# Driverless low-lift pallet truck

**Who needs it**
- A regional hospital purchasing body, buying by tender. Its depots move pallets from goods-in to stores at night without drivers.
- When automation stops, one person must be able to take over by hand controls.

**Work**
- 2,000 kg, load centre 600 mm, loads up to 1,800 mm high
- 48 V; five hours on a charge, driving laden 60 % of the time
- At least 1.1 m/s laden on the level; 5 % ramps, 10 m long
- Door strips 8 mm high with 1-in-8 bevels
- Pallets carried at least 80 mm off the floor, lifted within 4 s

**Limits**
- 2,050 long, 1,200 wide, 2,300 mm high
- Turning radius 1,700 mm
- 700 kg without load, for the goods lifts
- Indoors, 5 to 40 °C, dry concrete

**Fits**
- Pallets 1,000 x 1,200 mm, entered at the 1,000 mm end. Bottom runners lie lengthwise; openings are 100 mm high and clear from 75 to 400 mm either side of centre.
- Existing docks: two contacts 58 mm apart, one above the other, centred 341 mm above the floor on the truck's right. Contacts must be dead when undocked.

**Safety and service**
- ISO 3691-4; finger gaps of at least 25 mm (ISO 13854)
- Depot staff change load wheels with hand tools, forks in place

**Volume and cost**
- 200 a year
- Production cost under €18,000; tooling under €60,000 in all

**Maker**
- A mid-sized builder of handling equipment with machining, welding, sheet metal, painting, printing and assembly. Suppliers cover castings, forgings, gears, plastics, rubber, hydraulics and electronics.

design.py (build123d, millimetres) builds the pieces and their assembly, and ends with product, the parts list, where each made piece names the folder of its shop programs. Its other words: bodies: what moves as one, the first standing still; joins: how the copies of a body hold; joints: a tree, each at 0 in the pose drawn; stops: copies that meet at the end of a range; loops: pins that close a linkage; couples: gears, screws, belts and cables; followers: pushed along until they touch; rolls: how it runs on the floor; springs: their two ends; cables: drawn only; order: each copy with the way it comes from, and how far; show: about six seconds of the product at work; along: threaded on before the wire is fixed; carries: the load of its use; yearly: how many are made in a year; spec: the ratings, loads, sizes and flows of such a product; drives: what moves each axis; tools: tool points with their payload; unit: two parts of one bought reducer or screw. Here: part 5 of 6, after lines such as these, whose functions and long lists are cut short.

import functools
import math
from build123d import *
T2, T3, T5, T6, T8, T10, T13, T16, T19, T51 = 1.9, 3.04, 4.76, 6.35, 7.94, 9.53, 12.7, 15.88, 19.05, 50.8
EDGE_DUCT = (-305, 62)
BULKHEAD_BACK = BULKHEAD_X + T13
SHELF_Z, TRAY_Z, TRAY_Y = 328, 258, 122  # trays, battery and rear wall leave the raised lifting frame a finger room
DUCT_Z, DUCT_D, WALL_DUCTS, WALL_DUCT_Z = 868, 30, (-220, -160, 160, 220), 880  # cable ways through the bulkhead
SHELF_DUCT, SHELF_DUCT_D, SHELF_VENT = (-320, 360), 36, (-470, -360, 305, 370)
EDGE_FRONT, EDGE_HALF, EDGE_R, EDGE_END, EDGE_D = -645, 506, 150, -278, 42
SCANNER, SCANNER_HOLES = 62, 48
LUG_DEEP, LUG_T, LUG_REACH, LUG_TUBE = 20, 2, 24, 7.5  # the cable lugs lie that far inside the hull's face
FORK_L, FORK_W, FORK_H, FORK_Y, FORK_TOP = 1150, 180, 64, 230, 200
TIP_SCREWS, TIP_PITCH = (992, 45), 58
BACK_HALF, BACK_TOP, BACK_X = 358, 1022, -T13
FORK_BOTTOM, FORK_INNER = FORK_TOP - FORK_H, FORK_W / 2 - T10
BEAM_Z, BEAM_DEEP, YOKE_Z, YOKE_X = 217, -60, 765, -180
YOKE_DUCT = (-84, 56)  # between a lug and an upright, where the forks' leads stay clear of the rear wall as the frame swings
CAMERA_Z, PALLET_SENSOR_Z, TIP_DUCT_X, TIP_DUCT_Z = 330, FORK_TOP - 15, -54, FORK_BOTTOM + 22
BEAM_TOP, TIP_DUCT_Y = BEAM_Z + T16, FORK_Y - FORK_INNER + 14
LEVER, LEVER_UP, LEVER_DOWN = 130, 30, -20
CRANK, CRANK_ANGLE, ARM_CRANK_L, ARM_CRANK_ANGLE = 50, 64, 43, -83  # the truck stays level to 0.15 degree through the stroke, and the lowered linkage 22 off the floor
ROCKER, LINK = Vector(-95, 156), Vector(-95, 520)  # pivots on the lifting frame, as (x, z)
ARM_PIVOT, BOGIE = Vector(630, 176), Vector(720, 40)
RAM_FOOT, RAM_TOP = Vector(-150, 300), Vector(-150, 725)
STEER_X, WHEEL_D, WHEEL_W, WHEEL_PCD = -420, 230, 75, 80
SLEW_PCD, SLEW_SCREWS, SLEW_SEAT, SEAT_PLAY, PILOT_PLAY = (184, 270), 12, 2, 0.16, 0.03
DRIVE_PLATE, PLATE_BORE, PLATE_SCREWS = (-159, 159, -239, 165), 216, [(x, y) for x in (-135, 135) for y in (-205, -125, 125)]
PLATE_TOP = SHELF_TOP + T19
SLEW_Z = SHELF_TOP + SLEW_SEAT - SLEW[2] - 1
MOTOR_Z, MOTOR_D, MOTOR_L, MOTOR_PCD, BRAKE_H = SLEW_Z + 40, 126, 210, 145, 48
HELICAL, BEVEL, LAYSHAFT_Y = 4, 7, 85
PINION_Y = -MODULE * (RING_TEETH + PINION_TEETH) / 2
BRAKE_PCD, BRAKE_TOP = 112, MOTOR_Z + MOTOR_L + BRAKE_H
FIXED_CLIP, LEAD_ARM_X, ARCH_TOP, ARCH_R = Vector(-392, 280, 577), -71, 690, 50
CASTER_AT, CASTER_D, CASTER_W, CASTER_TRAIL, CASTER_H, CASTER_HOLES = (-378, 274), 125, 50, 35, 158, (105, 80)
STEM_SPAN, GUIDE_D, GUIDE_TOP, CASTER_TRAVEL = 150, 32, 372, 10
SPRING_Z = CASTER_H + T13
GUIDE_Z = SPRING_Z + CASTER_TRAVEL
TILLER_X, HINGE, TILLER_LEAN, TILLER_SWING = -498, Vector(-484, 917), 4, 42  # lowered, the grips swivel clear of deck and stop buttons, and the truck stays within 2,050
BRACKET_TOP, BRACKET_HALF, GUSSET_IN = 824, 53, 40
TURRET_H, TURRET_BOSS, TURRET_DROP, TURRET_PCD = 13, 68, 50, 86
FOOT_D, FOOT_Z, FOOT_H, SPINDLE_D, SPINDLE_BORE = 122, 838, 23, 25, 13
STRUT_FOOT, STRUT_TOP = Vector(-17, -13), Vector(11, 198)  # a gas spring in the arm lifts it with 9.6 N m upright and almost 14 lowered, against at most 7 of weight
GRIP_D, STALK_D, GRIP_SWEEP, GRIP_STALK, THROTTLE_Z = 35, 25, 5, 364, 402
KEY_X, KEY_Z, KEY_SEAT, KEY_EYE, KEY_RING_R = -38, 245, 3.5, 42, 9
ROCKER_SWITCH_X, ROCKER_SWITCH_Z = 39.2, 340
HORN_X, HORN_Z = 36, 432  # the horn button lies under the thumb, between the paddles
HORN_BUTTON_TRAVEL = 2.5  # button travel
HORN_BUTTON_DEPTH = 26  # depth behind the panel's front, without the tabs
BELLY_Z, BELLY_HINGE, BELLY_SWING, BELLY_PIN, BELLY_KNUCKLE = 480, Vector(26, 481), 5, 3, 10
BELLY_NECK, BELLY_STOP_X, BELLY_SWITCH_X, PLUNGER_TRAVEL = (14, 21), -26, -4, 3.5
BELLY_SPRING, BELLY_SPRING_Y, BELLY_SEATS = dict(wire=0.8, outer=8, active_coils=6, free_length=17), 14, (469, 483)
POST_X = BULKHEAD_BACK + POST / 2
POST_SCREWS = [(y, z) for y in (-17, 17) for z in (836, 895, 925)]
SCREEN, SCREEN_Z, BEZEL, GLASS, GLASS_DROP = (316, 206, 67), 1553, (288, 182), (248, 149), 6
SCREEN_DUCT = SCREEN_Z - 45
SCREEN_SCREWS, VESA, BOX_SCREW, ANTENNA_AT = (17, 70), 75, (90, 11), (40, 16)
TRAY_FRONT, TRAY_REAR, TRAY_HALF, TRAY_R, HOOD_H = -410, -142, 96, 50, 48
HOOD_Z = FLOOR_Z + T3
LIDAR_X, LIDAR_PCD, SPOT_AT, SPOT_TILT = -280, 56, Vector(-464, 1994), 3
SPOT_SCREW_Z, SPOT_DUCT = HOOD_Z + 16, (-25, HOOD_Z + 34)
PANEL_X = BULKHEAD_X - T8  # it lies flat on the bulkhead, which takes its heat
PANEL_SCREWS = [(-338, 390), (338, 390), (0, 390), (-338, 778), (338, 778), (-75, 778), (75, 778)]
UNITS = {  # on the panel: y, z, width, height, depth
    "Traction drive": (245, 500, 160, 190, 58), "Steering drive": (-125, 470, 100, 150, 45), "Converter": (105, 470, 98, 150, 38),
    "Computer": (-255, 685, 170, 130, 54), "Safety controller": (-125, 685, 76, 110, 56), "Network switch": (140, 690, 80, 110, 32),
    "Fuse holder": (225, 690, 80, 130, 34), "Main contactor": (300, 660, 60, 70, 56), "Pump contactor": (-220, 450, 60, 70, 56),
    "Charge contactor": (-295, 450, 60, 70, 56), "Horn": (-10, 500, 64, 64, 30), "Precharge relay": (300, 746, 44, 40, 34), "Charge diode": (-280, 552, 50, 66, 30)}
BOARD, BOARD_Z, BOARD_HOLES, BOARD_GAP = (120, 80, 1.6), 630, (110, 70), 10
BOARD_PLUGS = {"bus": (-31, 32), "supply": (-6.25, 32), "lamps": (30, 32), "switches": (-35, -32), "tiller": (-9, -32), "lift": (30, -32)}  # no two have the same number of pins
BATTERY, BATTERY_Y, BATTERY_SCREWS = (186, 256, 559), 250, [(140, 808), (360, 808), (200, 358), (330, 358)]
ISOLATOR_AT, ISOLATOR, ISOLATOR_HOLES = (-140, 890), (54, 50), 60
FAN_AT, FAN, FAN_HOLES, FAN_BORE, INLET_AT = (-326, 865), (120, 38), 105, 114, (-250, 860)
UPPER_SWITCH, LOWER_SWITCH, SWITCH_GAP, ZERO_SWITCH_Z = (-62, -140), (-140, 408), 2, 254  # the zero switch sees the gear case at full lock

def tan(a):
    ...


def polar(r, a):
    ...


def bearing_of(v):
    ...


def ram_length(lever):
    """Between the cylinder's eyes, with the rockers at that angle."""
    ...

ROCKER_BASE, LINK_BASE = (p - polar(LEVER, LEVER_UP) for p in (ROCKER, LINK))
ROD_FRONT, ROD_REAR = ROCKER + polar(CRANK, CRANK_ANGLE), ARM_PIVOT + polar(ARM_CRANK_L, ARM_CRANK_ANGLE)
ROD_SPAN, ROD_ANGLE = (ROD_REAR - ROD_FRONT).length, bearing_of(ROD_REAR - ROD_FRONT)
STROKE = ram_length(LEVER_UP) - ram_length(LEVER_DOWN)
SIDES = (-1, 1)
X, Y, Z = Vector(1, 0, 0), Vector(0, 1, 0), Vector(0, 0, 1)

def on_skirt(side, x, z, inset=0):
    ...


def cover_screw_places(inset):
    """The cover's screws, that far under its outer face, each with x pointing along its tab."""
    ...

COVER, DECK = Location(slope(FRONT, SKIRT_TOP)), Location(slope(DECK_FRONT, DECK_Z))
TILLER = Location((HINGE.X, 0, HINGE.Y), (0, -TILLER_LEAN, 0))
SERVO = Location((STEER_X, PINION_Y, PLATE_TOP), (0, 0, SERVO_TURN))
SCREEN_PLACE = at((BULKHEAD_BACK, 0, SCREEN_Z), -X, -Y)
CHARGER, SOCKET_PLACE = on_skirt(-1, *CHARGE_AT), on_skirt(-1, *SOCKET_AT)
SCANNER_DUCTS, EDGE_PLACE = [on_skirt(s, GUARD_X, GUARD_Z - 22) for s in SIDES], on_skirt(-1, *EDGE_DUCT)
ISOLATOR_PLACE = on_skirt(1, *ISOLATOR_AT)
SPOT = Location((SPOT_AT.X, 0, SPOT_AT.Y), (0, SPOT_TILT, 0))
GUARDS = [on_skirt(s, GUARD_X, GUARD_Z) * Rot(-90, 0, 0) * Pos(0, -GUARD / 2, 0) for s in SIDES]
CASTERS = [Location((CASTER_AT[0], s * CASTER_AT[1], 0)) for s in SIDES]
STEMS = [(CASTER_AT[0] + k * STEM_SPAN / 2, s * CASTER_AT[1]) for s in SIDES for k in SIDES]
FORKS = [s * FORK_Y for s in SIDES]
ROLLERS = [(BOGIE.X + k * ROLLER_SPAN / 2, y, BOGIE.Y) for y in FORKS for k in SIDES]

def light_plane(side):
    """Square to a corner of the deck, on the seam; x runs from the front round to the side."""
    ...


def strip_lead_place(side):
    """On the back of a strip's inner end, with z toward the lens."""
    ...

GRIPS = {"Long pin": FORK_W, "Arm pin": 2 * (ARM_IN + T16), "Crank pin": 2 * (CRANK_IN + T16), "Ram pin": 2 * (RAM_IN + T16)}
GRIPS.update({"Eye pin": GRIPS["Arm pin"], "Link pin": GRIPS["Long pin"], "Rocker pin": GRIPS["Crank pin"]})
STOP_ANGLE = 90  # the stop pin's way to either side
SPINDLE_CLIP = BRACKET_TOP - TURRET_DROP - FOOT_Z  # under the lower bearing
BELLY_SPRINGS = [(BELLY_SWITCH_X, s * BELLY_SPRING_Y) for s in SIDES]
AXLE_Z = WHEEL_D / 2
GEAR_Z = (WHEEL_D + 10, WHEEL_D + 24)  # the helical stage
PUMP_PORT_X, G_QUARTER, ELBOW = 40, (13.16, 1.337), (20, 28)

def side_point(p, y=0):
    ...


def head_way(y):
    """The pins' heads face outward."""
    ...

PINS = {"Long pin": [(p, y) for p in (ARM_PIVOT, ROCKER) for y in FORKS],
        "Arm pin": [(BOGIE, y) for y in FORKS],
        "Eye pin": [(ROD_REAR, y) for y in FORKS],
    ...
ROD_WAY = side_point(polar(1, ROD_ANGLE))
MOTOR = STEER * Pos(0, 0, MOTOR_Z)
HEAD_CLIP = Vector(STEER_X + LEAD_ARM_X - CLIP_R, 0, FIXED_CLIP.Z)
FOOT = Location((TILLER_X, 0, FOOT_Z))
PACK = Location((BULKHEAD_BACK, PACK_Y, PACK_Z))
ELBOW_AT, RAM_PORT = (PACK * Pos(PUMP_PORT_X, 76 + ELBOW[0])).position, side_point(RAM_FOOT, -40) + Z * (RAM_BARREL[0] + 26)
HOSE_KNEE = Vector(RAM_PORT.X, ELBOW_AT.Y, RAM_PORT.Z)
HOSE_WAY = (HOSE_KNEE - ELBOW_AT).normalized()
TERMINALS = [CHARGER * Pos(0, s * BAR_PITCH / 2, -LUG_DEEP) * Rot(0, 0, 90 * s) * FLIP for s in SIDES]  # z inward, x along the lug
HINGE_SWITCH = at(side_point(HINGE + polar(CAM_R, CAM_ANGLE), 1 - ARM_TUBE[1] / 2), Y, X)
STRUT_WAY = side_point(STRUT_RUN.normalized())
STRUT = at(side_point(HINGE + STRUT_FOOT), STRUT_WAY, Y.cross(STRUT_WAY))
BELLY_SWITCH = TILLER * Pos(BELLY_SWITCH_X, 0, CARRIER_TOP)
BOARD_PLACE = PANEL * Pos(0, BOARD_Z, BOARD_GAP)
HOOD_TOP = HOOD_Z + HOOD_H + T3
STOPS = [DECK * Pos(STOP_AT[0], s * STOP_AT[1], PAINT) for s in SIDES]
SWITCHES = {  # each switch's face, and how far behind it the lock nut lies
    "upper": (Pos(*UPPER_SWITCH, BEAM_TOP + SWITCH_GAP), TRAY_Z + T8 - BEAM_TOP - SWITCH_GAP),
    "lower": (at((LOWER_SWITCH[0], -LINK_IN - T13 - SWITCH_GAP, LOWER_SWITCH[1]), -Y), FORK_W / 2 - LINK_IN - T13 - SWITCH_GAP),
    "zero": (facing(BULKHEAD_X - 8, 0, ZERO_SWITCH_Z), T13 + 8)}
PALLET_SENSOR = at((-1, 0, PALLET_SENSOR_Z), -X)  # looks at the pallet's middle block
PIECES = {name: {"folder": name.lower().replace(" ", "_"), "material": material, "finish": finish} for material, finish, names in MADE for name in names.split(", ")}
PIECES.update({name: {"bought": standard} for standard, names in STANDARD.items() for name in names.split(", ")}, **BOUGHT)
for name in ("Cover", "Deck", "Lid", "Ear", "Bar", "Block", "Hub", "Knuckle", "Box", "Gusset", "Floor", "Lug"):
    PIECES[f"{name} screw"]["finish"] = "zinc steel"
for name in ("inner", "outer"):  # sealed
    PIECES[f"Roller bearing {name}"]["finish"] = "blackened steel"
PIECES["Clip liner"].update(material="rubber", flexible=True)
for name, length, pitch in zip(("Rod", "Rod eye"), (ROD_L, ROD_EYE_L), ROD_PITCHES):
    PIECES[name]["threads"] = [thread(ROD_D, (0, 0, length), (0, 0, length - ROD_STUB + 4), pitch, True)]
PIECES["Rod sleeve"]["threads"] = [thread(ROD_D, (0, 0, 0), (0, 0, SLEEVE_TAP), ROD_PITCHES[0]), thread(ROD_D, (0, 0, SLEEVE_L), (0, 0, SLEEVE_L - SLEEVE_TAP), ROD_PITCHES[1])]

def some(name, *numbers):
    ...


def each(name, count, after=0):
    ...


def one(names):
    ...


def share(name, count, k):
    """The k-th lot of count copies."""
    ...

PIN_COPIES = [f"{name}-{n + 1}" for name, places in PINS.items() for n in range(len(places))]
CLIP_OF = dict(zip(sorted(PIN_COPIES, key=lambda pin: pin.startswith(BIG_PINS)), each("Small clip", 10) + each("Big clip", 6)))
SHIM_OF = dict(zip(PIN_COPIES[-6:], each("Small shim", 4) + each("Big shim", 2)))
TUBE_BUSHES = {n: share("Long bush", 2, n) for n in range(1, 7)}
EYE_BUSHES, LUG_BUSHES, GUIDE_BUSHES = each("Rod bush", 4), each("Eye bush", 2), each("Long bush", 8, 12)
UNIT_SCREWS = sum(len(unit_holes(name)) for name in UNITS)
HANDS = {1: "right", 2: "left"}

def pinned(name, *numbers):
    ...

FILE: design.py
BODIES = {
    "chassis": ["Hull-1"],
    "steering head": one("Slew inner ring, Ring gear, Gear case, Traction stator, Brake body, Encoder case, Lead arm, Clip band, Clip liner, Clip screw, Clip nut")
    + each("Ring screw", SLEW_SCREWS) + each("Motor screw", 4) + each("Brake screw", 3) + each("Encoder screw", 2),
    "drive wheel": one("Output shaft, Wheel hub, Wheel tyre") + each("Wheel screw", 5),
    "layshaft": one("Layshaft"),
    "rotor": one("Traction rotor, Input pinion, Brake disc, Encoder ring"),
    "pinion": one("Steering output, Pinion, Pinion washer, Pinion screw"),
    "rocker": one("Cross tube") + each("Rocker tube", 2) + each("Rocker crank", 4) + TUBE_BUSHES[5] + TUBE_BUSHES[6] + pinned("Crank pin", 1, 2) + pinned("Rocker pin", 1, 2)
    + some("Pin stop", 3, 4),
    "forks": one("Back plate, Heel beam, Yoke, Depth camera, Pallet sensor, Yoke grommet") + ["Switch nut-4"] + each("Fork side", 4) + each("Cheek", 4) + each("Tip screw", 8)
    + [c for n in "Fork top, Fork tip, Upright, Heel brace, Ram top lug, Camera screw, Tip sensor, Cheek grommet, Fork grommet".split(", ") for c in each(n, 2)]
    + pinned("Long pin", 1, 2, 3, 4) + pinned("Link pin", 2) + pinned("Ram pin", 2) + some("Pin stop", 2, 6),
    "link": some("Pivot tube", 3, 4) + TUBE_BUSHES[3] + TUBE_BUSHES[4] + each("Link plate", 2),
    "barrel": one("Cylinder barrel"),
    "ram": one("Cylinder rod"),
    "tiller foot": one("Spindle, Turret spacer, Angle sensor ring, Tiller foot, Stop pin, Lower spring pin, Hinge switch, Hinge switch nut") + ["Big clip-7"]
    + each("Turret bearing inner", 2) + each("Hinge lug", 2) + each("Hinge bush", 2) + each("Spring sleeve", 2),
    "gas spring rod": one("Gas spring rod"),
    "gas spring tube": one("Gas spring tube"),
    "tiller": one("Tiller arm, Arm pad, Hinge pin, Upper spring pin, Knuckle, Rear shell, Front shell, Grip frame, Throttle case, Belly carrier, Belly switch, Belly pin, Key switch, Key switch nut, "
                  "Key ring, Spare key, Lift rocker, Horn switch, Horn button nut") + each("Shell screw", 4) + ["Switch nut-5"]
    + [c for n in "Grip, Tiller cheek, Hub cap, Hub screw, Knuckle screw, Head screw, Throttle screw, Belly spring".split(", ") for c in each(n, 2)],
    "belly button": one("Belly button"),
    "belly plunger": one("Belly plunger"),
    "horn button": one("Horn button"),
    "throttle": one("Throttle shaft") + each("Paddle", 2)}
for k, hand in HANDS.items():
    BODIES[f"{hand} rod"] = EYE_BUSHES[k - 1::2] + [f"{name}-{k}" for name in ("Rod", "Rod eye", "Rod sleeve", "Rod nut", "Eye nut")]
    BODIES[f"{hand} arm"] = [f"Pivot tube-{k}", f"Arm web-{k}"] + TUBE_BUSHES[k] + share("Arm plate", 2, k) + share("Arm lug", 2, k) + pinned("Arm pin", k) + pinned("Eye pin", k)
    BODIES[f"{hand} bogie"] = share("Bogie plate", 2, k) + share("Bogie bush", 2, k) + share("Roller axle", 2, k) + share("Roller bearing inner", 4, k) + share("Roller shim", 4, k)
    BODIES[f"{hand} bogie"] += share("Roller spacer", 2, k) + share("Axle pin", 4, k)
    BODIES[f"{hand} caster"] = [f"Caster carrier-{k}", f"Caster plate-{k}"] + share("Caster stem", 2, k) + share("Shaft washer", 2, k) + share("Shaft screw", 2, k) + share("Stem screw", 2, k) + share("Caster screw", 4, k)
    BODIES[f"{hand} caster fork"] = [f"Caster fork-{k}"]
    BODIES[f"{hand} caster wheel"] = [f"Caster wheel-{k}"]
for k in range(1, 5):
    BODIES[f"roller {k}"] = [f"Load roller-{k}"] + share("Roller bearing outer", 2, k)


def join(kind, copies, *to):
    return [[a, b, kind] for a in ([copies] if isinstance(copies, str) else copies) for b in to]


def paired(kind, these, those):
    return [[a, b, kind] for a, b in zip(these, those)]


# The frames have MAG fillet welds; head bracket and hood are TIG welded. The pull rods have no weld.
# Wrapped bushes are sold oversize, and ball bearings with their own tolerance: both are drawn at their nominal size
# The screws of the drive, the casters, the tiller and the charging block are set with thread locker.
JOINS = (

    join("weld", one("Shelf, Bulkhead, Rear wall, Bumper ledge") + each("Baffle", 2) + each("Baffle floor", 2) + each("Tray", 2) + each("Tab", 6, 2) + each("Bumper lug", 4), "Hull-1")
    + paired("weld", each("Baffle floor", 2), each("Baffle", 2))
    + join("weld", one("Shelf, Tiller bracket") + [c for n in "Tray, Rocker lug, Link lug, Ram foot lug, Tiller gusset, Deck arm".split(", ") for c in each(n, 2)], "Bulkhead-1")
    + join("weld", each("Tiller gusset", 2) + one("Upstand"), "Tiller bracket-1") + join("weld", each("Caster guide", 4) + each("Tab", 2), "Shelf-1")
    + join("weld", one("Heel beam, Yoke") + each("Fork top", 2) + each("Fork side", 4) + each("Cheek", 4) + each("Upright", 2), "Back plate-1")
    + join("weld", each("Cheek", 4) + each("Upright", 2), "Heel beam-1") + join("weld", each("Upright", 2) + each("Ram top lug", 2), "Yoke-1")
    + join("weld", each("Heel brace", 2), "Back plate-1", "Heel beam-1") + paired("weld", each("Heel brace", 2) * 2, each("Upright", 2) + some("Cheek", 2, 3))
    + paired("weld", each("Rocker crank", 4), some("Rocker tube", 1, 1, 2, 2)) + join("weld", some("Rocker crank", 2, 3), "Cross tube-1")
    + join("weld", each("Link plate", 2), "Pivot tube-3", "Pivot tube-4")
    + [j for bushes, tube in zip(TUBE_BUSHES.values(), each("Pivot tube", 4) + each("Rocker tube", 2)) for j in join("press", bushes, tube)]
    + paired("press", EYE_BUSHES, each("Rod", 2) + each("Rod eye", 2)) + paired("press", LUG_BUSHES, each("Rocker lug", 2))
    + paired("press", GUIDE_BUSHES, some("Caster guide", 1, 1, 2, 2, 3, 3, 4, 4))
    + paired("press", each("Bogie bush", 4), each("Bogie plate", 4))
    + paired("press", PIN_COPIES, some("Fork side", 1, 4) + some("Cheek", 1, 4) + some("Arm plate", 1, 4, 1, 4) + some("Rocker crank", 1, 4))
    + paired("weld", each("Pin stop", 6), one("Link lug, Upright") + some("Rocker crank", 1, 4) + one("Ram foot lug, Ram top lug"))
    + paired("snap", [*CLIP_OF.values(), "Big clip-7"], [*CLIP_OF, "Spindle-1"])
    + join("press", one("Input pinion, Brake disc"), "Traction rotor-1") + paired("clamp", one("Encoder ring, Angle sensor ring"), one("Traction rotor, Spindle")) + join("glue", "Touch glass-1", "Touch panel-1")
    + join("press", each("Turret bearing outer", 2), "Turret-1") + join("press", one("Spindle, Stop pin"), "Tiller foot-1")
    + join("press", "Lower spring pin-1", *each("Hinge lug", 2)) + join("press", "Upper spring pin-1", "Tiller arm-1")
    + join("weld", each("Hinge lug", 2), "Tiller foot-1") + paired("press", each("Hinge bush", 2), each("Hinge lug", 2)) + join("weld", each("Tiller cheek", 2) + one("Grip frame"), "Tiller arm-1")
    + join("overmould", each("Grip", 2), "Grip frame-1") + join("glue", "Arm pad-1", "Tiller arm-1") + paired("crimp", each("Rivet nut", 2), one("Right lid, Left lid"))
    + join("press", each("Paddle", 2), "Throttle shaft-1") + join("press", "Belly pin-1", "Belly carrier-1") + join("snap", "Lift rocker-1", "Rear shell-1")
    + paired("snap", one("Hood grommet, Post grommet, Duct grommet, Yoke grommet") + each("Cheek grommet", 2), one("Hood wall, Post, Post, Yoke") + some("Cheek", 2, 3))
    + join("snap", one("Edge grommet") + each("Scanner grommet", 2), "Hull-1") + join("snap", each("Fork grommet", 2), "Back plate-1")
    + join("snap", each("Wall grommet", 4), "Bulkhead-1") + join("snap", each("Shelf grommet", 2), "Shelf-1")
    + join("linked", one("Key switch, Spare key"), "Key ring-1")
    + join("weld", each("Head gusset", 2), "Head flange-1", "Head web-1") + join("weld", one("Hood end") + some("Tab", 9, 10) + some("Hood lug", 1, 2, 5, 6), "Hood wall-1")
    + join("weld", some("Hood lug", 3, 4, 7, 8), "Hood end-1")
    + join("glue", one("Right lens, Left lens"), "Deck-1") + paired("glue", one("Right lens, Left lens") + each("LED strip", 2), one("Right lamp housing, Left lamp housing") * 2)
    + join("glue", "Contact edge-1", "Bumper carrier-1", *each("Edge cap", 2)))
for k in HANDS:
    JOINS += join("weld", share("Fork side", 2, k) + [f"Fork tip-{k}"], f"Fork top-{k}") + join("weld", share("Arm plate", 2, k) + share("Arm lug", 2, k), f"Pivot tube-{k}")
    JOINS += join("weld", share("Arm plate", 2, k) + share("Arm lug", 2, k) + [f"Pivot tube-{k}"], f"Arm web-{k}") + paired("weld", share("Arm lug", 2, k), share("Arm plate", 2, k))
    JOINS += paired("press", share("Axle pin", 4, k), share("Bogie plate", 2, k) * 2)
for k in range(1, 5):
    JOINS += join("press", share("Roller bearing outer", 2, k), f"Load roller-{k}") + join("press", share("Axle pin", 2, k), f"Roller axle-{k}")


def joint(name, on, moves, at, axis=Y, kind="hinge", **more):
    return {"name": name, "type": kind, "on": on, "moves": moves, "at": list(at), "axis": list(axis), **more}


def loop(a, b, at):
    return {"between": [a, b], "at": list(at), "axis": list(Y)}


def on_tiller(x, y, z):
    return (TILLER * Pos(x, y, z)).position


JOINTS = [
    joint("steer", "chassis", "steering head", (STEER_X, 0, SLEW_Z), Z, range=[-90, 90]),
    joint("steering pinion", "chassis", "pinion", SERVO.position, Z),
    joint("traction", "steering head", "drive wheel", (STEER_X, 0, AXLE_Z)),
    joint("layshaft", "steering head", "layshaft", (STEER_X, LAYSHAFT_Y, GEAR_Z[0]), Z),
    joint("rotor", "steering head", "rotor", MOTOR.position, Z),
    joint("cylinder", "chassis", "barrel", side_point(RAM_FOOT)),
    joint("lift", "barrel", "ram", side_point(RAM_TOP), Z, "slide", range=[-STROKE, 0]),
    joint("rocker", "chassis", "rocker", side_point(ROCKER_BASE)),
    joint("fork heel", "rocker", "forks", side_point(ROCKER)),
    joint("upper link", "chassis", "link", side_point(LINK_BASE)),
    joint("tiller swivel", "chassis", "tiller foot", FOOT.position, Z, range=[-STOP_ANGLE, STOP_ANGLE], holds_by="hand"),
    joint("tiller hinge", "tiller foot", "tiller", side_point(HINGE), range=[-TILLER_SWING, 0], holds_by="hand"),  # let go, it rises to its upper stop
    joint("gas spring eye", "tiller foot", "gas spring rod", STRUT.position),
    joint("gas spring", "gas spring rod", "gas spring tube", on_tiller(STRUT_TOP.X, 0, STRUT_TOP.Y), STRUT_WAY, "slide"),
    joint("throttle", "tiller", "throttle", on_tiller(0, 0, THROTTLE_Z), range=[-25, 25], holds_by=["Throttle case-1", "Throttle shaft-1"]),
    joint("horn button", "tiller", "horn button", on_tiller(HORN_X, 0, HORN_Z), -Plane(TILLER).x_dir, "slide", range=[0, HORN_BUTTON_TRAVEL], holds_by="hand"),
    joint("belly button", "tiller", "belly button", on_tiller(BELLY_HINGE.X, 0, BELLY_HINGE.Y), range=[-BELLY_SWING, 0]),
    joint("belly plunger", "tiller", "belly plunger", BELLY_SWITCH.position, Plane(TILLER).z_dir, "slide", range=[-PLUNGER_TRAVEL, 0])]
LOOPS = [loop("link", "forks", side_point(LINK)), loop("ram", "forks", side_point(RAM_TOP)), loop("gas spring tube", "tiller", on_tiller(STRUT_TOP.X, 0, STRUT_TOP.Y))]
STOPS_MET = [{"joint": "tiller swivel", "at": s * STOP_ANGLE, "between": ["Stop pin-1", "Turret-1"]} for s in SIDES]
STOPS_MET += [{"joint": "tiller hinge", "at": a, "between": ["Tiller arm-1", "Hinge lug-1"]} for a in (-TILLER_SWING, 0)]
STOPS_MET += [{"joint": "belly button", "at": a, "between": ["Belly button-1", "Belly carrier-1"]} for a in (-BELLY_SWING, 0)]
STOPS_MET += [{"joint": "belly plunger", "at": a, "between": ["Belly plunger-1", "Belly switch-1"]} for a in (-PLUNGER_TRAVEL, 0)]
STOPS_MET += [{"joint": "lift", "at": a, "between": ["Cylinder rod-1", "Cylinder barrel-1"]} for a in (-STROKE, 0)]
for (k, hand), y, caster in zip(HANDS.items(), FORKS, CASTERS):
    JOINTS += [
        joint(f"{hand} rod", "rocker", f"{hand} rod", side_point(ROD_FRONT, y)),
        joint(f"{hand} arm", "forks", f"{hand} arm", side_point(ARM_PIVOT, y)),
        joint(f"{hand} bogie", f"{hand} arm", f"{hand} bogie", side_point(BOGIE, y)),  # it has no stop, and the floor keeps it level
        joint(f"{hand} caster spring", "chassis", f"{hand} caster", caster.position + Z * GUIDE_Z, Z, "slide", range=[0, CASTER_TRAVEL]),
        joint(f"{hand} caster swivel", f"{hand} caster", f"{hand} caster fork", caster.position + Z * (CASTER_H - 20), Z),
        joint(f"{hand} caster wheel", f"{hand} caster fork", f"{hand} caster wheel", caster.position + Vector(CASTER_TRAIL, 0, CASTER_D / 2))]
    JOINTS += [joint(f"roller {n}", f"{hand} bogie", f"roller {n}", ROLLERS[n - 1]) for n in (2 * k - 1, 2 * k)]
    LOOPS.append(loop(f"{hand} rod", f"{hand} arm", side_point(ROD_REAR, y)))
    STOPS_MET += [{"joint": f"{hand} caster spring", "at": 0, "between": [f"Shaft washer-{2 * k}", f"Caster guide-{2 * k}"]},
                  {"joint": f"{hand} caster spring", "at": CASTER_TRAVEL, "between": [f"Caster carrier-{k}", f"Caster guide-{2 * k}"]}]
SPRINGS = [{"copy": f"Caster spring-{n + 1}", "from": [f"{HANDS[n // 2 + 1]} caster", [x, y, SPRING_Z]], "to": ["chassis", [x, y, SHELF_Z]]} for n, (x, y) in enumerate(STEMS)]
SPRINGS += [{"copy": f"Belly spring-{n + 1}", "from": ["tiller", list(on_tiller(*p, BELLY_SEATS[0]))], "to": ["belly button", list(on_tiller(*p, BELLY_SEATS[1]))]} for n, p in enumerate(BELLY_SPRINGS)]


# ---------------------------------------------------------------- order of assembly

def put(copies, way=None, travel=60):
    step = {"put": [copies] if isinstance(copies, str) else copies}
    return step if way is None else {**step, "from": list(Vector(way).normalized()), "travel": travel}


def led_in(copies, *moves):
    """Several straight moves, from the place outward."""
    return {"put": [copies] if isinstance(copies, str) else copies, "path": [list(m) for m in moves]}


def by_side(copies, travel=60, way=Y):
    """A right and a left copy, each from its own side."""
    return [put(copy, Vector(way) * s, travel) for copy, s in zip(copies, SIDES)]


def along(copies, places, travel=30, sense=1):
    """Each copy along the z of its place."""
    return [put(copy, Plane(place).z_dir * sense, travel) for copy, place in zip(copies, places)]


def group(name, *steps):
    return {"group": name, "steps": list(steps)}


def pin_in(name, *numbers):
    deep = 170 * (name == "Ram pin")  # these go in past the uprights
    ways = {f"{name}-{n}": head_way(PINS[name][n - 1][1]) for n in numbers}
    return [step for pin, way in ways.items() for step in (put(pin, way, max(GRIPS[name] + 20, deep)),
                                                             *[put(of[pin], -way, max(10, deep)) for of in (SHIM_OF, CLIP_OF) if pin in of])]


def bearing(name, n):
    return [f"{name} bearing {part}-{n}" for part in ("inner", "outer")]


def bogie_steps(k):
    plates, shims, pins = share("Bogie plate", 2, k), share("Roller shim", 4, k), share("Axle pin", 4, k)
    rollers = [group(f"roller {n}", put(f"Load roller-{n}"), put(bearing("Roller", 2 * n - 1), -Y, 20), put(f"Roller spacer-{n}", Y, 70), put(bearing("Roller", 2 * n), Y, 20)) for n in (2 * k - 1, 2 * k)]
    return [*rollers, group(f"bogie {k}", put(plates[0]), put(share("Roller axle", 2, k), Y, 20), put(pins[::2], Z, 45), put(shims[::2], Y, 100), *[put("@" + r["group"], Y, 100) for r in rollers],
                            put(shims[1::2], Y, 20), put(plates[1], Y, 20), put(pins[1::2], Z, 45), *by_side(share("Bogie bush", 2, k), 20))]


def leg_steps(k):
    """The roller arm and the pull rod of one fork."""
    return [
        group(f"arm {k}", put(f"Pivot tube-{k}"), *by_side(share("Arm lug", 2, k), 90), put(f"Arm plate-{2 * k - 1}", -Y, 50), put(f"Arm web-{k}", Y, 60), put(f"Arm plate-{2 * k}", Y, 50),
              *by_side(TUBE_BUSHES[k], 30)),
        group(f"eye {k}", put(f"Rod eye-{k}"), put(EYE_BUSHES[k + 1], Y, 60), put(f"Eye nut-{k}", -ROD_WAY)),
        group(f"rod {k}", put(f"Rod-{k}"), put(EYE_BUSHES[k - 1], Y, 60), put(f"Rod nut-{k}", ROD_WAY), put(f"Rod sleeve-{k}", ROD_WAY), put(f"@eye {k}", ROD_WAY))]


def caster_steps(k):
    return group(f"caster {k}", put(f"Caster carrier-{k}"), put(share("Caster stem", 2, k), Z), put(share("Stem screw", 2, k), -Z), put([f"Caster {n}-{k}" for n in ("plate", "fork", "wheel")], -Z),
                 put(share("Caster screw", 4, k), -Z, 20), put(share("Caster spring", 2, k), Z, 220))


UPRIGHT, BEHIND, DECK_UP = Plane(TILLER).z_dir, Plane(TILLER).x_dir, Plane(DECK).z_dir
OUTWARD = Plane(CHARGER).z_dir
ORDER = [
    # the lugs are welded to the bare bulkhead and reamed in line; then the chassis is welded, coated and bushed
    put("Hull-1"), put(each("Baffle floor", 2), X, 600), put(each("Baffle", 2), X, 600), put("Shelf-1", X, 600), put(each("Caster guide", 4), Z, 220),
    *along(each("Tab", 8), cover_screw_places(0), 20, -1), *along(each("Bumper lug", 4), [on_skirt(s, 0, 0) for s in (-1, -1, 1, 1)]), put("Bumper ledge-1", -X),
    group("bulkhead", put("Bulkhead-1"), put([c for n in ("Rocker lug", "Link lug", "Ram foot lug") for c in each(n, 2)], X), put(some("Pin stop", 1, 5), -Y)),
    put("@bulkhead", X, 240), put(each("Tray", 2), X, 240),
    put(each("Tiller gusset", 2) + each("Deck arm", 2), -X, 100), put("Tiller bracket-1", Z, 150), put("Upstand-1", Z, 120), put("Rear wall-1", X),
    put(LUG_BUSHES, Y, 60), put(GUIDE_BUSHES[::2], -Z, 30), put(GUIDE_BUSHES[1::2], Z, 120),
    put("Proximity switch-1", Z), put("Switch nut-1", Z), put("Proximity switch-3", X), put("Switch nut-3", X),
    *along(["Edge grommet-1"] + each("Scanner grommet", 2), [EDGE_PLACE, *SCANNER_DUCTS]), put(each("Wall grommet", 4), -X, 30), put(each("Shelf grommet", 2), Z, 30),
    put("Charging socket-1", OUTWARD), put(each("Socket screw", 2), -OUTWARD),
    # the linkage
    *[step for k in HANDS for step in bogie_steps(k) + leg_steps(k)],
    group("linkage", put("Cross tube-1"), *by_side(some("Rocker crank", 2, 3)), *by_side(each("Rocker tube", 2), 100), *by_side(some("Rocker crank", 1, 4), 100),
          *by_side(some("Pin stop", 3, 4)), *by_side(TUBE_BUSHES[5], 30), *by_side(TUBE_BUSHES[6], 30),
          *[step for k in HANDS for step in (put(f"@rod {k}", Z), *pin_in("Crank pin", k), put(f"@arm {k}", ROD_WAY, 100), *pin_in("Eye pin", k),
                                              put(f"@bogie {k}", -Z, 100), *pin_in("Arm pin", k))]),
    group("forks", put("Back plate-1"), put(each("Fork side", 4), X), put(each("Fork tip", 2), X), put(each("Fork top", 2), Z), put("Heel beam-1", -X), put(each("Cheek", 4), -Z, 100),
          put(each("Upright", 2), -X), put(each("Heel brace", 2), -X, 120), put("Yoke-1", -X, 200), put(each("Ram top lug", 2), -X, 120), put(some("Pin stop", 2, 6), -X, 120),
          put("Yoke grommet-1", Z, 30), put(each("Fork grommet", 2), -X, 20), *by_side(each("Cheek grommet", 2), 20, -Y),
          put(each("Tip sensor", 2), -Z), put(each("Tip screw", 8), Z), put("Depth camera-1", -X), put(each("Camera screw", 2), X), put("Pallet sensor-1", -X), put("Switch nut-4", -X),
          put("@linkage", -Z, 220), *pin_in("Long pin", 3, 4, 1, 2)),
    group("link", put("Link plate-1"), put(some("Pivot tube", 3, 4), -Y, 160), put("Link plate-2", Y),
          put([TUBE_BUSHES[n][0] for n in (3, 4)], -Y, 30), put([TUBE_BUSHES[n][1] for n in (3, 4)], Y, 30)),
    put("@link", X, 220), *pin_in("Link pin", 1), put("Proximity switch-2", -Y), put("Switch nut-2", -Y),
    put(one("Cylinder barrel, Cylinder rod"), Z, 700), *pin_in("Ram pin", 1),
    put("@forks", X, 240), *pin_in("Rocker pin", 1, 2), *pin_in("Link pin", 2), *pin_in("Ram pin", 2),
    # hydraulics and electrics
    put(one("Power pack, Filler cap"), Z, 620), put(each("Pack screw", 2), -X), put("Hose elbow-1", Y, 15),
    put("Fan-1", X, 20), put(each("Fan screw", 4), X), put("Battery-1", Z, 720), put(each("Battery screw", 4), -X, 30),
    put(one("Isolator body, Isolator knob"), Plane(ISOLATOR_PLACE).z_dir, 80), put(each("Isolator screw", 4), Plane(ISOLATOR_PLACE).z_dir),
    group("contacts", put("Charging block-1"), put(each("Charging bar", 2), OUTWARD), put(each("Bar screw", 4) + each("Bar terminal", 2), OUTWARD, 70),
          put(each("Terminal sleeve", 2), -OUTWARD), put(each("Terminal bush", 2), -OUTWARD)),
    put("@contacts", OUTWARD), put(each("Block washer", 2), OUTWARD), put(each("Block screw", 2), OUTWARD),
    *[led_in(f"{name}-{k}", -OUTWARD * 22, -X * 20, Z * s * 620) for name in ("Cable lug", "Terminal washer", "Terminal nut") for k, s in zip(HANDS, SIDES)],
    # drive, casters and panel
    group("drive", put(one("Gear case, Input pinion, Layshaft, Output shaft")), put(one("Wheel hub, Wheel tyre"), -Y, 160), put(each("Wheel screw", 5), -Y),
          put("Ring gear-1", Z, 80), put(one("Slew outer ring, Slew inner ring"), Z), put(each("Ring screw", SLEW_SCREWS), Z, 80)),
    led_in("Drive plate-1", (0, 0, 100), (-360, 0, 0)), put(each("Plate screw", len(PLATE_SCREWS)), Z), put("@drive", -Z, 360), put(each("Shelf screw", SLEW_SCREWS), Z, 100),
    *[step for k in HANDS for step in (caster_steps(k), put(f"@caster {k}", -Z, 380))], put(each("Shaft washer", 4), Z, 100), put(each("Shaft screw", 4), Z, 100),
    group("panel", put("Panel-1"), put(one(", ".join(UNITS)) + each("Standoff", 4), -X), put(each("Unit screw", UNIT_SCREWS), -X), put("IO board-1", -X), put(each("Board screw", 4), -X)),
    led_in("@panel", (-40, 0, 13), (-360, 0, 60)), put(each("Panel screw", len(PANEL_SCREWS)), -X, 30),
    *[group(name.lower(), put(f"{name}-1"), put([f"Clip band-{k}", f"Clip liner-{k}"], way), put(f"Clip screw-{k}", -way, 20), put(f"Clip nut-{k}", way)) for k, name, way in ((1, "Lead arm", -X), (2, "Lead post", Y))],
    put("@lead post", Z), put(each("Lead post screw", 2), Z),
    group("motor", put(one("Traction stator, Traction rotor")), put(one("Brake body, Brake disc"), Z, 80), put("@lead arm", Z), put(each("Brake screw", 3), Z, 80),
          put(one("Encoder case, Encoder ring"), Z), put(each("Encoder screw", 2), Z)),
    led_in("@motor", (0, 0, 70), (-320, 0, 0)), put(each("Motor screw", 4), Z, 320), put(one("Steering motor, Steering output"), Z, 120), put(each("Servo screw", 4), Z, 260),
    put("Pinion-1", -Z, 280), put("Pinion washer-1", -Z, 280), put("Pinion screw-1", -Z, 280),
    # post, screen and head
    put("Post-1", Z, 160), put(each("Post screw", len(POST_SCREWS)), -X), put("Duct grommet-1", -X, 30),
    *[group(f"{hand} lid", put(f"{hand.title()} lid-1"), put(f"Rivet nut-{k}", Plane(on_skirt(s, 0, 0)).z_dir, 20)) for (k, hand), s in zip(HANDS.items(), SIDES)],
    put("@right lid", Z), put("@left lid", Z), put(each("Lid screw", 2), Z), *along(each("Ear screw", 2), [on_skirt(s, 0, 0) for s in SIDES]),
    put("Screen back-1", -X), put(each("Screen screw", 4), -X), put("Post grommet-1", -X), put(one("Touch panel, Touch glass"), -X), put(each("VESA screw", 4), X),
    group("screen box", put("Screen box-1"), put("Antenna-1", Z), put("Antenna nut-1", -Z, 15)),
    put("@screen box", -X, 80), put(some("Box screw", 1, 2), Y), put(some("Box screw", 3, 4), -Y), put(some("Box screw", 5, 7), -Z), put(some("Box screw", 6, 8), Z),
    group("head bracket", put("Head flange-1"), put(each("Head gusset", 2), -Z), put("Head web-1", -Z)),
    put("@head bracket", Z), put(each("Gusset shim", 4), X, 40), *[step for name in ("Gusset washer", "Gusset screw") for step in by_side([share(name, 2, k) for k in HANDS])],
    put("Head floor-1", Z), put(each("Floor screw", 4), -Z), put(each("Floor nut", 4), Z),
    group("hood", put("Hood wall-1"), put("Hood end-1", X), put(some("Tab", 9, 10) + each("Hood lug", 4), -Z), put(each("Hood lug", 4, 4), Z), put("Hood grommet-1", -X),
          put(one("Spot body, Spot lens, Spot stirrup"), -X), put("Spot screw-1", X, 20)),
    put("@hood", Z), put(each("Hood screw", 2) + each("Lug screw", 4), -Z),
    group("hood top", put("Hood top-1"), put("Navigation lidar-1", Z), put(each("Lidar screw", 4), -Z)),
    put("@hood top", Z), put(each("Lug screw", 4, 4), Z),
    group("bumper", put("Bumper carrier-1"), {"put": ["Contact edge-1"], "in_place": "wound"}, put(each("Edge cap", 2), X)),
    put("@bumper", -X, 400), put(each("Bumper screw", 4), Z, 20),
    *[step for k, s in zip(HANDS, SIDES) for step in (
        group(f"scanner {k}", put(f"Scanner guard-{k}"), put(f"Safety scanner-{k}", -Z, 80), put(share("Scanner screw", 4, k), Z)),
        put(f"@scanner {k}", Plane(on_skirt(s, 0, 0)).z_dir, 140), put(share("Guard screw", 2, k), Plane(on_skirt(s, 0, 0)).z_dir))],
    # the tiller
    group("turret", put("Turret-1"), put(bearing("Turret", 2), -Z, 20), put("Turret spacer-1", Z), put(bearing("Turret", 1), Z, 20)),
    put("@turret", Z, 80), put(each("Turret screw", 4), Z),
    group("tiller foot", put("Tiller foot-1"), put(each("Hinge lug", 2), Z), *by_side(each("Hinge bush", 2), 15), put(one("Spindle, Stop pin"), -Z, 70),
          put("Hinge switch-1", -Y, 30), put("Hinge switch nut-1", Y, 20), put(one("Gas spring rod, Gas spring tube"), -X), put(each("Spring sleeve", 2), -X), put("Lower spring pin-1", -Y, 70)),
    put("@tiller foot", Z, 120), put("Big clip-7", -Z, 25), put(one("Angle sensor case, Angle sensor ring"), -Z, 30), put(each("Sensor screw", 2), -Z, 15),
    group("tiller arm", put("Tiller arm-1"), *by_side(each("Tiller cheek", 2)), put("Grip frame-1", UPRIGHT), {"put": each("Grip", 2), "in_place": "poured"}),
    # the gas spring is pinned to the arm first; a cramp then draws the arm down the last 3 mm for the hinge pin
    put("@tiller arm", UPRIGHT, 260), put("Upper spring pin-1", -Y, 80), put("Hinge pin-1", -Y, 80), *by_side(each("Hub cap", 2)), *by_side(each("Hub screw", 2)),
    put("Knuckle-1", -BEHIND), put(each("Knuckle screw", 2), -BEHIND), put("Arm pad-1", -BEHIND),
    put("Rear shell-1", BEHIND), put(each("Head screw", 2), BEHIND), put("Lift rocker-1", BEHIND), put(one("Horn switch, Horn button"), BEHIND), put("Horn button nut-1", -BEHIND),
    group("throttle", put(one("Throttle case, Throttle shaft")), *by_side(each("Paddle", 2))),
    put("@throttle", -BEHIND), put(each("Throttle screw", 2), -BEHIND),
    group("belly", put("Belly carrier-1"), put(one("Belly switch, Belly plunger"), UPRIGHT), put("Switch nut-5", -UPRIGHT), put(each("Belly spring", 2), UPRIGHT),
          put("Belly button-1", UPRIGHT), put("Belly pin-1", Y, 70)),
    put("@belly", -BEHIND, 80),
    group("front shell", put("Front shell-1"), put("Key switch-1", -BEHIND), put("Key switch nut-1", BEHIND), put("Spare key-1", -BEHIND), {"put": ["Key ring-1"], "in_place": "opened"}),
    put("@front shell", -BEHIND), put(some("Shell screw", 1, 2), -BEHIND), put(some("Shell screw", 3, 4), BEHIND),
    # covers
    put("Cover-1", -X, 400), *along(each("Cover screw", 8), cover_screw_places(0)),
    *[group(f"{hand} lamp", put(f"{hand.title()} lamp housing-1"), put(f"LED strip-{k}", light_plane(s).z_dir * -s)) for (k, hand), s in zip(HANDS.items(), SIDES)],
    group("deck", put("Deck-1"), *[put(copy, light_plane(s).z_dir * s, 30) for hand, s in zip(HANDS.values(), SIDES) for copy in (f"{hand.title()} lens-1", f"@{hand} lamp")],
          *[put([f"Stop button body-{k}", f"Stop button head-{k}"], DECK_UP) for k in HANDS], put(each("Stop button nut", 2), -DECK_UP)),
    put("@deck", Z, 120), put(each("Deck screw", 2), DECK_UP)]



def route(d, *points, finish="black rubber"):
    """A cable through these corners, rounded to four diameters at least; a body's name among them carries the corners after it, and a number is their radius."""
    body, radius, corners, radii = "chassis", 0, [], []
    for p in points:
        if isinstance(p, str):
            body = p
        elif isinstance(p, int):
            radius = p
        else:
            corners.append((body, Vector(p)))
            radii.append(max(radius, 4 * d))
    legs = [q - p for (_, p), (_, q) in zip(corners, corners[1:])]
    wanted = [0] + [r * tan(a.get_angle(b) / 2) for r, a, b in zip(radii[1:], legs, legs[1:])] + [0]
    fits = [min(1, 0.97 * leg.length / max(a + b, 0.1)) for leg, a, b in zip(legs, wanted, wanted[1:])]
    through = [(*corners[0], legs[0])]
    for (body, p), a, b, cut, f, g in zip(corners[1:], legs, legs[1:], wanted[1:], fits, fits[1:]):
        through += [(body, p - a.normalized() * cut * min(f, g), a), (body, p + b.normalized() * cut * min(f, g), b)]
    through.append((*corners[-1], legs[-1]))
    return {"d": d, "finish": finish, "through": [[body, list(p), list(way.normalized())] for body, p, way in through]}


def socket(name, y=0):
    """A terminal on a panel unit or a plug on the board."""
    if name in BOARD_PLUGS:
        return (BOARD_PLACE * Pos(*BOARD_PLUGS[name], BOARD[2])).position + Y * y
    middle, z, _, h, deep = UNITS[name]
    return Vector(PANEL_X - deep, middle + y, z + (0 if name == "Horn" else 24 if "contactor" in name else h / 2 - 15))


def safety(y):
    """A terminal in the safety controller's lower row."""
    return socket("Safety controller", y) - Z * (UNITS["Safety controller"][3] - 30)


def out(point, x):
    """From a terminal out to the plane x in front of the panel."""
    return [point, Vector(x, point.Y, point.Z)]


def across_panel(d, a, b, x, *by, finish="black rubber"):
    return route(d, *out(a, x), *[(x, y, z) for y, z in by], *out(b, x)[::-1], finish=finish)


def by_duct(x, k, lane, to):
    """Up in front of the panel and through the bulkhead's k-th grommet, lane off its middle."""
    return [(reach, WALL_DUCTS[k] + lane[0], WALL_DUCT_Z + lane[1]) for reach in (x, to)]


def up_the_post(x, y, z, lane):
    return [(x, y, DUCT_Z + lane), (x, lane, DUCT_Z + lane), (POST_X + 8, lane, DUCT_Z + lane), (POST_X + 8, lane, z)]


def stop_lead(k, y):
    foot, below = ((STOPS[k] * Pos(0, 0, z)).position for z in (-52, -80))
    return route(5, *out(socket("Safety controller", y), -352), (-352, y - 125, 790), *[(-352, -70, 790), (-352, -70, 848), (-352, 240, 848)] * k, (-352, below.Y * 0.88, 800),
                 (below.X + 10, below.Y, 800), below, foot)


def scanner_lead(k, y):
    s, start = SIDES[k], (GUARDS[k] * Pos(0, SCANNER / 2 - 6, -22)).position
    return route(6, start, (start.X, s * 360, start.Z), (SHELF_DUCT[0] - 8, s * 360, start.Z + 60), (SHELF_DUCT[0] - 8, s * 360, 600), (-352, s * 330, 650),
                 *[(-352, 100, 660)] * k, *out(socket("Safety controller", y), -352)[::-1])


def turning_lead(d, lane, start, *to):
    """Through the fixed clip, over the free arch and down through the clip that turns with the motor; lane is its place in the first, sideways and up."""
    (a, b), x = lane, HEAD_CLIP.X + lane[1]
    return route(d, *start, ARCH_R, (x, FIXED_CLIP.Y + a, FIXED_CLIP.Z + b), (x, FIXED_CLIP.Y + a, ARCH_TOP + a), "steering head", (x, -a, ARCH_TOP + a), 0, *[(x, -a, z) for z in to[:1]], *to[1:])


def into_clip(x, lane):
    return x, FIXED_CLIP.Y + lane[0], FIXED_CLIP.Z + lane[1]


def encoder_lead(lane, *start):
    """Under the turning clip it doubles back, and climbs to the encoder."""
    side, x, low, high = -math.copysign(1, lane[0]), HEAD_CLIP.X + lane[1], TERMINAL_Z + 8, BRAKE_TOP + 15
    return turning_lead(5, lane, start, low, (x, side * 40, low), (x, side * 40, high), (STEER_X - 20, side * 9, high))


def sensor_lead(a, x, side):
    """From the panel to one channel of the tiller's angle sensor."""
    return route(4, *out(a, x), (x, a.Y * 0.8, 727), (-400, side * 17, 727), (TILLER_X + 12, side * 17, 727), (TILLER_X + 12, side * 17, BRACKET_TOP - TURRET_DROP - 24))


def by_yoke(y, lane):
    """Up from the slack loop, down through the yoke's grommet, lane off its middle, and behind the upper link."""
    x, duct = FORK_LEAD_X + lane, (YOKE_DUCT[0] + lane, YOKE_DUCT[1])
    return [(x, y, 660), (x, y, 800), "forks", (*duct, 860), (*duct, YOKE_Z - 30), (x, 0, LINK.Y + 80), (x, 0, 420)]


def fork_lead(a, y, lane, *to):
    """Through the bulkhead, over a slack loop to the yoke, and down between the uprights."""
    return route(6, *out(a, -340), (-340, y, 790), *by_duct(-340, 1, (y - WALL_DUCTS[1], -5), -205), (-205, y, 660), *by_yoke(y, lane), *to)


def tip_lead(y):
    """From the splitter on the pallet sensor's plug, under the heel beam and along a fork."""
    way = math.copysign(1, y)
    hole, side, high = way * TIP_DUCT_Y, y - way * (FORK_INNER - 6), FORK_TOP - 14
    return route(4, "forks", PALLET_TAIL, (-70, 0, PALLET_SENSOR_Z), (-70, way * 30, TIP_DUCT_Z), (TIP_DUCT_X, way * 80, TIP_DUCT_Z), (TIP_DUCT_X, hole, TIP_DUCT_Z),
                 (20, hole, TIP_DUCT_Z), (120, side, FORK_BOTTOM + 14), (680, side, FORK_BOTTOM + 14), (900, side, high), (940, y, high), (TIP_SCREWS[0] - 12, y, high))


def spindle_lead(d, a, x, z, lane, *to):
    """From the panel, over the motor's leads and up through the tiller's spindle, lane off its axis."""
    (dx, y), top = lane, FOOT_Z + FOOT_H + 8
    return route(d, *out(a, x), (x, a.Y * 0.8, z), (-420, y, z), (TILLER_X + dx, y, z), (TILLER_X + dx, y, SPINDLE_END + 10), "tiller foot", (TILLER_X + dx + 0.5, y, top), *to)


RED, BLUE = "red rubber", "blue rubber"
STUD_X, STUD_Z = BULKHEAD_BACK + 100, TRAY_Z + T8 + BATTERY[2] + 14
PLUS, MINUS, CAN = (Vector(STUD_X, BATTERY_Y + y, STUD_Z - z) for y, z in ((-30, 0), (-90, 0), (-60, 4)))
CHARGE_PLUG = Vector(BULKHEAD_BACK + 50, BATTERY_Y - 37, STUD_Z)
PUMP_STUDS = [(PACK * Pos(x, 0, 218)).position for x in (52, 92)]
LUG_ENDS, ISOLATOR_STUDS = [(p * Pos(LUG_REACH, 0, LUG_TUBE / 2)).position for p in TERMINALS], [(ISOLATOR_PLACE * Pos(15 * s, 0, -ISOLATOR[1] - 12)).position for s in SIDES]
TERMINAL_Z = MOTOR_Z + MOTOR_L - 20
MOTOR_LANE, BRAKE_LANE, ENCODER_LANES = (0, -3), (0, 6.5), [(-5.3, 3.7), (5.3, 3.7)]
SERVO_PLUG, PALLET_TAIL = (SERVO * Pos(35, 0, 202)).position, (PALLET_SENSOR * Pos(0, 0, 46)).position
SOCKET_POLES, SOCKET_PILOT = [(SOCKET_PLACE * Pos(-10, s * 6, -24)).position for s in SIDES], (SOCKET_PLACE * Pos(-17, 0, -24)).position
SWITCH_TAILS = {name: (p * Pos(0, 0, 46)).position for name, (p, _) in SWITCHES.items()}
VALVE_COIL, SERVO_TOP = (PACK * Pos(95, 100, 18)).position, PLATE_TOP + 232
SPINDLE_END, FORK_LEAD_X = FOOT_Z + SPINDLE_CLIP - 20, -62

CABLES = [
    # 48 V, 25 mm2
    route(10, PLUS, (PLUS.X, PLUS.Y, ISOLATOR_AT[1]), ISOLATOR_STUDS[0], finish=RED),
    route(10, ISOLATOR_STUDS[1], *by_duct(-348, 3, (4, 3), ISOLATOR_STUDS[1].X)[::-1], *out(socket("Fuse holder", 16), -348)[::-1], finish=RED),
    route(10, MINUS, *by_duct(-358, 2, (0, -4), MINUS.X)[::-1], *out(socket("Traction drive", -60), -358)[::-1], finish=BLUE),
    across_panel(10, socket("Fuse holder", 28), socket("Main contactor", 16), -365, finish=RED),
    across_panel(10, socket("Main contactor", -16), socket("Traction drive", 60), -365, finish=RED),
    across_panel(8, socket("Main contactor", -16), socket("Fuse holder", 5), -353, finish=RED),
    *[across_panel(4, socket("Main contactor", 16 * s), socket("Precharge relay", 12 * s), -335, finish=RED) for s in SIDES],
    across_panel(8, socket("Fuse holder", -5), socket("Pump contactor", 16), -379, (150, 665), (-260, 665), finish=RED),
    route(8, *out(socket("Pump contactor", -16), -350), (-350, -225, 560), *by_duct(-350, 0, (-4, -3), PUMP_STUDS[0].X), PUMP_STUDS[0] + Z * 30, PUMP_STUDS[0], finish=RED),
    route(8, PUMP_STUDS[1], PUMP_STUDS[1] + Z * 125, MINUS + Z * 69, MINUS, finish=BLUE),
    across_panel(5, socket("Fuse holder", -13), socket("Steering drive", -36), -357, (120, 654), (-150, 654), finish=RED),
    across_panel(5, socket("Traction drive", -52), socket("Steering drive", -27), -350, (120, 646), (-140, 646), finish=BLUE),
    across_panel(5, socket("Fuse holder", -20), socket("Converter", 34), -345, finish=RED),
    across_panel(5, socket("Traction drive", -66), socket("Converter", 20), -345, finish=BLUE),

    # charging
    route(8, LUG_ENDS[1], LUG_ENDS[1] + Z * 36, (-357, -345, 420), *out(socket("Charge contactor", -16), -357)[::-1], finish=RED),
    route(8, LUG_ENDS[0], LUG_ENDS[0] - Z * 34, (SHELF_DUCT[0], -366, 254), (SHELF_DUCT[0], -366, 420), (-368, -310, 640), (-368, 110, 640),
          *out(socket("Traction drive", -60), -368)[::-1], finish=BLUE),
    route(8, SOCKET_POLES[0], SOCKET_POLES[0] + Vector(-12, 22, 0), (-357, -345, 520), *out(socket("Charge diode", -14), -357)[::-1], finish=RED),
    route(8, SOCKET_POLES[1], SOCKET_POLES[1] + Vector(-12, 22, 0), (-330, -350, 540), (-368, -320, 630), (-368, 110, 630), *out(socket("Traction drive", -60), -368)[::-1], finish=BLUE),
    across_panel(8, socket("Charge contactor", 16), socket("Charge diode", 0), -357, finish=RED),
    route(8, *out(socket("Charge diode", 14), -391), (-391, -266, 680), (-391, 170, 680), (-375, 185, 775), *by_duct(-335, 3, (CHARGE_PLUG.Y - WALL_DUCTS[3], -3), CHARGE_PLUG.X), CHARGE_PLUG, finish=RED),
    # the drives' motors, encoders and brake
    turning_lead(12, MOTOR_LANE, [into_clip(socket("Traction drive").X, MOTOR_LANE)], TERMINAL_Z),
    encoder_lead(ENCODER_LANES[0], *out(socket("Traction drive", 20), -335), into_clip(-370, ENCODER_LANES[0])),
    turning_lead(5, BRAKE_LANE, [*out(socket("Safety controller", 24), -370), (-402, -70, 702), (-402, 140, 702), (-394, 190, 598), (-350, 250, 598), (-345, FIXED_CLIP.Y, 594), into_clip(-376, BRAKE_LANE)], TERMINAL_Z),
    route(4, "steering head", (STEER_X - 73, -26, TERMINAL_Z), (STEER_X - 73, -26, FIXED_CLIP.Z), (STEER_X - 60, -21.5, FIXED_CLIP.Z)),  # from the motor's terminal box to the brake
    route(7, *out(socket("Steering drive", 0), -352), (-352, -125, SERVO_TOP + 25), (SERVO_PLUG.X, SERVO_PLUG.Y, SERVO_TOP + 25), SERVO_PLUG),
    route(5, *out(socket("Steering drive", -18), -342), (-342, -143, SERVO_TOP + 40), (STEER_X, PINION_Y, SERVO_TOP + 40), (STEER_X, PINION_Y, SERVO_TOP)),
    # 24 V
    across_panel(5, socket("Converter", -36), socket("supply"), -332, (69, 630)),
    across_panel(5, socket("Converter", -24), socket("Safety controller", 16), -347, (81, 690), (-60, 690)),
    across_panel(5, socket("Converter", -12), socket("Computer", 70), -349, (93, 700), (-120, 700)),
    across_panel(5, socket("Converter", 0), socket("Network switch", 28), -329),
    # the safety circuit
    across_panel(4, socket("Safety controller", 8), socket("Main contactor", 0) - Z * 40, -343, (-60, 676), (200, 676)),
    across_panel(3, safety(21), socket("Precharge relay"), -345, (-60, 668), (200, 668)),
    across_panel(5, safety(15), socket("Traction drive", -30), -343, (-60, 622), (180, 622)),  # torque off and logic supply
    across_panel(5, safety(-10), socket("Steering drive", 15), -337),
    across_panel(4, safety(31), socket("lift", 4), -333),
    across_panel(3, safety(26), socket("Converter", 10), -335, (-70, 612), (100, 612)),  # the key's enable, looped through
    encoder_lead(ENCODER_LANES[1], *out(safety(9), -378), (-402, -90, 692), (-402, 130, 692), (-388, 175, 606), (-340, 250, 606), (-335, FIXED_CLIP.Y + 6, 596), into_clip(-372, ENCODER_LANES[1])),
    sensor_lead(socket("Safety controller", 30), -340, -1),
    route(5, *out(safety(-17), -347), (STEER_X, PINION_Y - 12, safety(0).Z), (STEER_X, PINION_Y - 12, SERVO_TOP)),
    route(3, SOCKET_PILOT, SOCKET_PILOT + Vector(-4, 14, 0), (-330, -345, 500), (-330, -240, 625), *out(safety(-30), -330)[::-1]),
    fork_lead(safety(-24), WALL_DUCTS[1], -4, (-74, 0, PALLET_SENSOR_Z), PALLET_TAIL), *[tip_lead(y) for y in FORKS],
    stop_lead(0, -26), stop_lead(1, -18), scanner_lead(0, -10), scanner_lead(1, -2),
    route(5, (EDGE_DUCT[0], 14 - EDGE_HALF, 56), (EDGE_DUCT[0], -470, EDGE_DUCT[1]), (EDGE_DUCT[0], -370, EDGE_DUCT[1]), *[(SHELF_DUCT[0] + 7, -353, z) for z in (280, 640)], (-345, -360, 780), (-345, -155, 780),
          *out(socket("Safety controller", -28), -345)[::-1]),
    # CAN and Ethernet
    across_panel(4, socket("Computer", 50), socket("bus"), -337, (-160, 706), (-40, 706)),
    across_panel(4, socket("bus"), socket("Steering drive", 30), -329),
    across_panel(4, socket("Steering drive", 40), socket("Traction drive", -45), -341, (-85, 632), (120, 632)),
    route(4, *out(socket("Traction drive", -15), -343), (-343, CAN.Y, 700), *by_duct(-343, 2, (6, 6), CAN.X), CAN + Z * 25, CAN),
    across_panel(5, socket("Computer", 30), socket("Network switch", -28), -353, (-150, 712), (60, 712)),
    across_panel(5, socket("Safety controller", 0), socket("Network switch", -18), -361, (-70, 720), (60, 720)),
    route(6, *out(socket("Network switch", -8), -337), *up_the_post(-337, 132, SCREEN_DUCT, 6)[:3], (POST_X + 8, 6, 1000), (POST_X + 8, 0, SCREEN_DUCT), (BULKHEAD_BACK - 35, 0, SCREEN_DUCT)),
    route(5, *out(socket("Network switch", 2), -327), *up_the_post(-327, 142, HOOD_Z + 22, 0), (LIDAR_X, 0, HOOD_Z + 22), (LIDAR_X, 0, HOOD_TOP)),
    route(6, *out(socket("Network switch", 12), -332), *by_duct(-332, 2, (-5, 6), -205), (-160, 20, 880), (-160, -120, 880), (-160, -120, 660),
          *by_yoke(-120, 4), (-66, 0, CAMERA_Z), (BACK_X - 28, 0, CAMERA_Z)),
    route(3, *[(SCREEN_PLACE * Pos(p)).position for p in ((-ANTENNA_AT[0], SCREEN[1] / 2 - 9, ANTENNA_AT[1]), (-ANTENNA_AT[0], 55, ANTENNA_AT[1]))]),
    # the IO board's lamps, coils and sensors
    *[route(3, *out(socket("lamps", 7.5 * s), -303), (-303, s * 76, 700), (-303, s * 76, 800), (strip_lead_place(s) * Pos(0, 0, -30)).position, strip_lead_place(s).position) for s in SIDES],
    route(4, *out(socket("lamps", 4.5), -312), (-312, 70, 700), *up_the_post(-312, 70, HOOD_Z + 16, -6), (TRAY_FRONT + 40, SPOT_DUCT[0], SPOT_DUCT[1]), (TRAY_FRONT - 14, *SPOT_DUCT),
          (SPOT_AT.X + 26, -12, SPOT_AT.Y + 48), (SPOT_AT.X + 2, 0, SPOT_AT.Y + 48), (SPOT * Pos(0, 0, 22)).position),
    route(3, *out(socket("lamps", -4.5), -331), (-331, -215, 690), *by_duct(-331, 0, (-2, 7), -214), (-214, FAN_AT[0] + FAN[0] / 2, WALL_DUCT_Z + 7)),
    route(4, *out(socket("lift"), -334), (-334, -213, 690), *by_duct(-334, 0, (7, 0), VALVE_COIL.X), VALVE_COIL + Z * 180, VALVE_COIL),
    across_panel(3, socket("lamps", 1.5), socket("Horn"), -312, (-20, 580)),
    across_panel(3, socket("lift", -4), socket("Pump contactor") - Z * 36, -335, (-100, 570), (-190, 570)),
    across_panel(3, socket("lamps", -1.5), socket("Charge contactor") - Z * 36, -339, (-100, 580), (-250, 580)),
    route(4, *out(socket("switches", -5), -333), (-333, -175, 625), *by_duct(-333, 1, (0, 6), -214), (-226, -120, 640), (-226, -120, 378), (-189, 0, 378), (-189, 0, ZERO_SWITCH_Z), SWITCH_TAILS["zero"]),
    route(4, *out(socket("switches"), -329), (-329, -165, 620), *by_duct(-329, 1, (-7, 2), -90), (-90, UPPER_SWITCH[1], 400), SWITCH_TAILS["upper"] + Z * 60, SWITCH_TAILS["upper"]),
    route(4, *out(socket("switches", 5), -331), (-331, -140, 610), *by_duct(-331, 1, (7, 2), LOWER_SWITCH[0]), (LOWER_SWITCH[0], -140, LOWER_SWITCH[1]), SWITCH_TAILS["lower"]),
    sensor_lead(socket("tiller", 3), -312, 1),
    # the tiller: CAN to the throttle unit; key, belly switch, the throttle's contacts and the hinge switch to the safety controller
    spindle_lead(5, socket("tiller", -3), -320, 728, (-2, 3), (TILLER_X - 16, 13, HINGE.Y - 16), "tiller", *[on_tiller(x, 14, z) for x, z in ((-11, 44), (-11, 280), (10, 320), (10, THROTTLE_Z - 18))]),
    spindle_lead(5, safety(3), -335, 735, (-2, -3), (TILLER_X - 16, -13, HINGE.Y - 16), "tiller", on_tiller(-11, -14, 44), on_tiller(-11, -14, KEY_Z - 45), on_tiller(-16, -4, KEY_Z - 22), on_tiller(-16, -4, KEY_Z - 8.5)),
    spindle_lead(3, safety(-3), -339, 742, (3.5, 0), *[(HINGE_SWITCH * Pos(0, 0, z)).position for z in (38, 26)]),
    route(3, "tiller", on_tiller(ROCKER_SWITCH_X - 16, -8, ROCKER_SWITCH_Z), on_tiller(9, -8, ROCKER_SWITCH_Z), on_tiller(9, -14, THROTTLE_Z - 18)),
    route(3, "tiller", *[on_tiller(HORN_X - HORN_BUTTON_DEPTH - 5, y, z) for y, z in ((4, HORN_Z), (15, HORN_Z), (15, THROTTLE_Z + 18))]),
    route(3, "tiller", on_tiller(-2, -20, THROTTLE_Z), on_tiller(-16, -20, THROTTLE_Z), on_tiller(-16, -5, KEY_Z + 50), on_tiller(-16, -5, KEY_Z + 8)),
    route(3, "tiller", *[(BELLY_SWITCH * Pos(0, 0, z)).position for z in (-28, -40)], on_tiller(-20, 0, THROTTLE_Z + 18), on_tiller(-20, 0, KEY_Z + 9.5)),
    # the lift's hose, DN 6, 225 bar, EN 853 1SN, in one bend of its least radius
    route(13, ELBOW_AT + HOSE_WAY * ELBOW[1], 100, HOSE_KNEE, "barrel", RAM_PORT)]


def lowered(part):
    """The forks, that part of their way down, with both bogies level on the floor."""
    turned = part * (LEVER_UP - LEVER_DOWN)
    reach = ROCKER + polar(CRANK, CRANK_ANGLE - turned) - ARM_PIVOT
    crank = bearing_of(reach) + math.degrees(math.acos((reach.length ** 2 + ARM_CRANK_L ** 2 - ROD_SPAN ** 2) / (2 * reach.length * ARM_CRANK_L)))
    swing = math.remainder(crank - ARM_CRANK_ANGLE, 360)
    return {"move": {"lift": ram_length(LEVER_UP - turned) - ram_length(LEVER_UP), "right bogie": swing, "left bogie": swing}, "seconds": 0.25, "steady": True}


product = {
    "name": "Autonomous electric pallet truck",
    "yearly": 200,
    "pieces": PIECES,
    "bodies": BODIES,
    "joins": JOINS,
    "joints": JOINTS,
    "loops": LOOPS,
    "stops": STOPS_MET,
    "springs": SPRINGS,
    "followers": [{"joint": "belly plunger", "between": ["Belly plunger-1", "Belly button-1"], "toward": 1}],
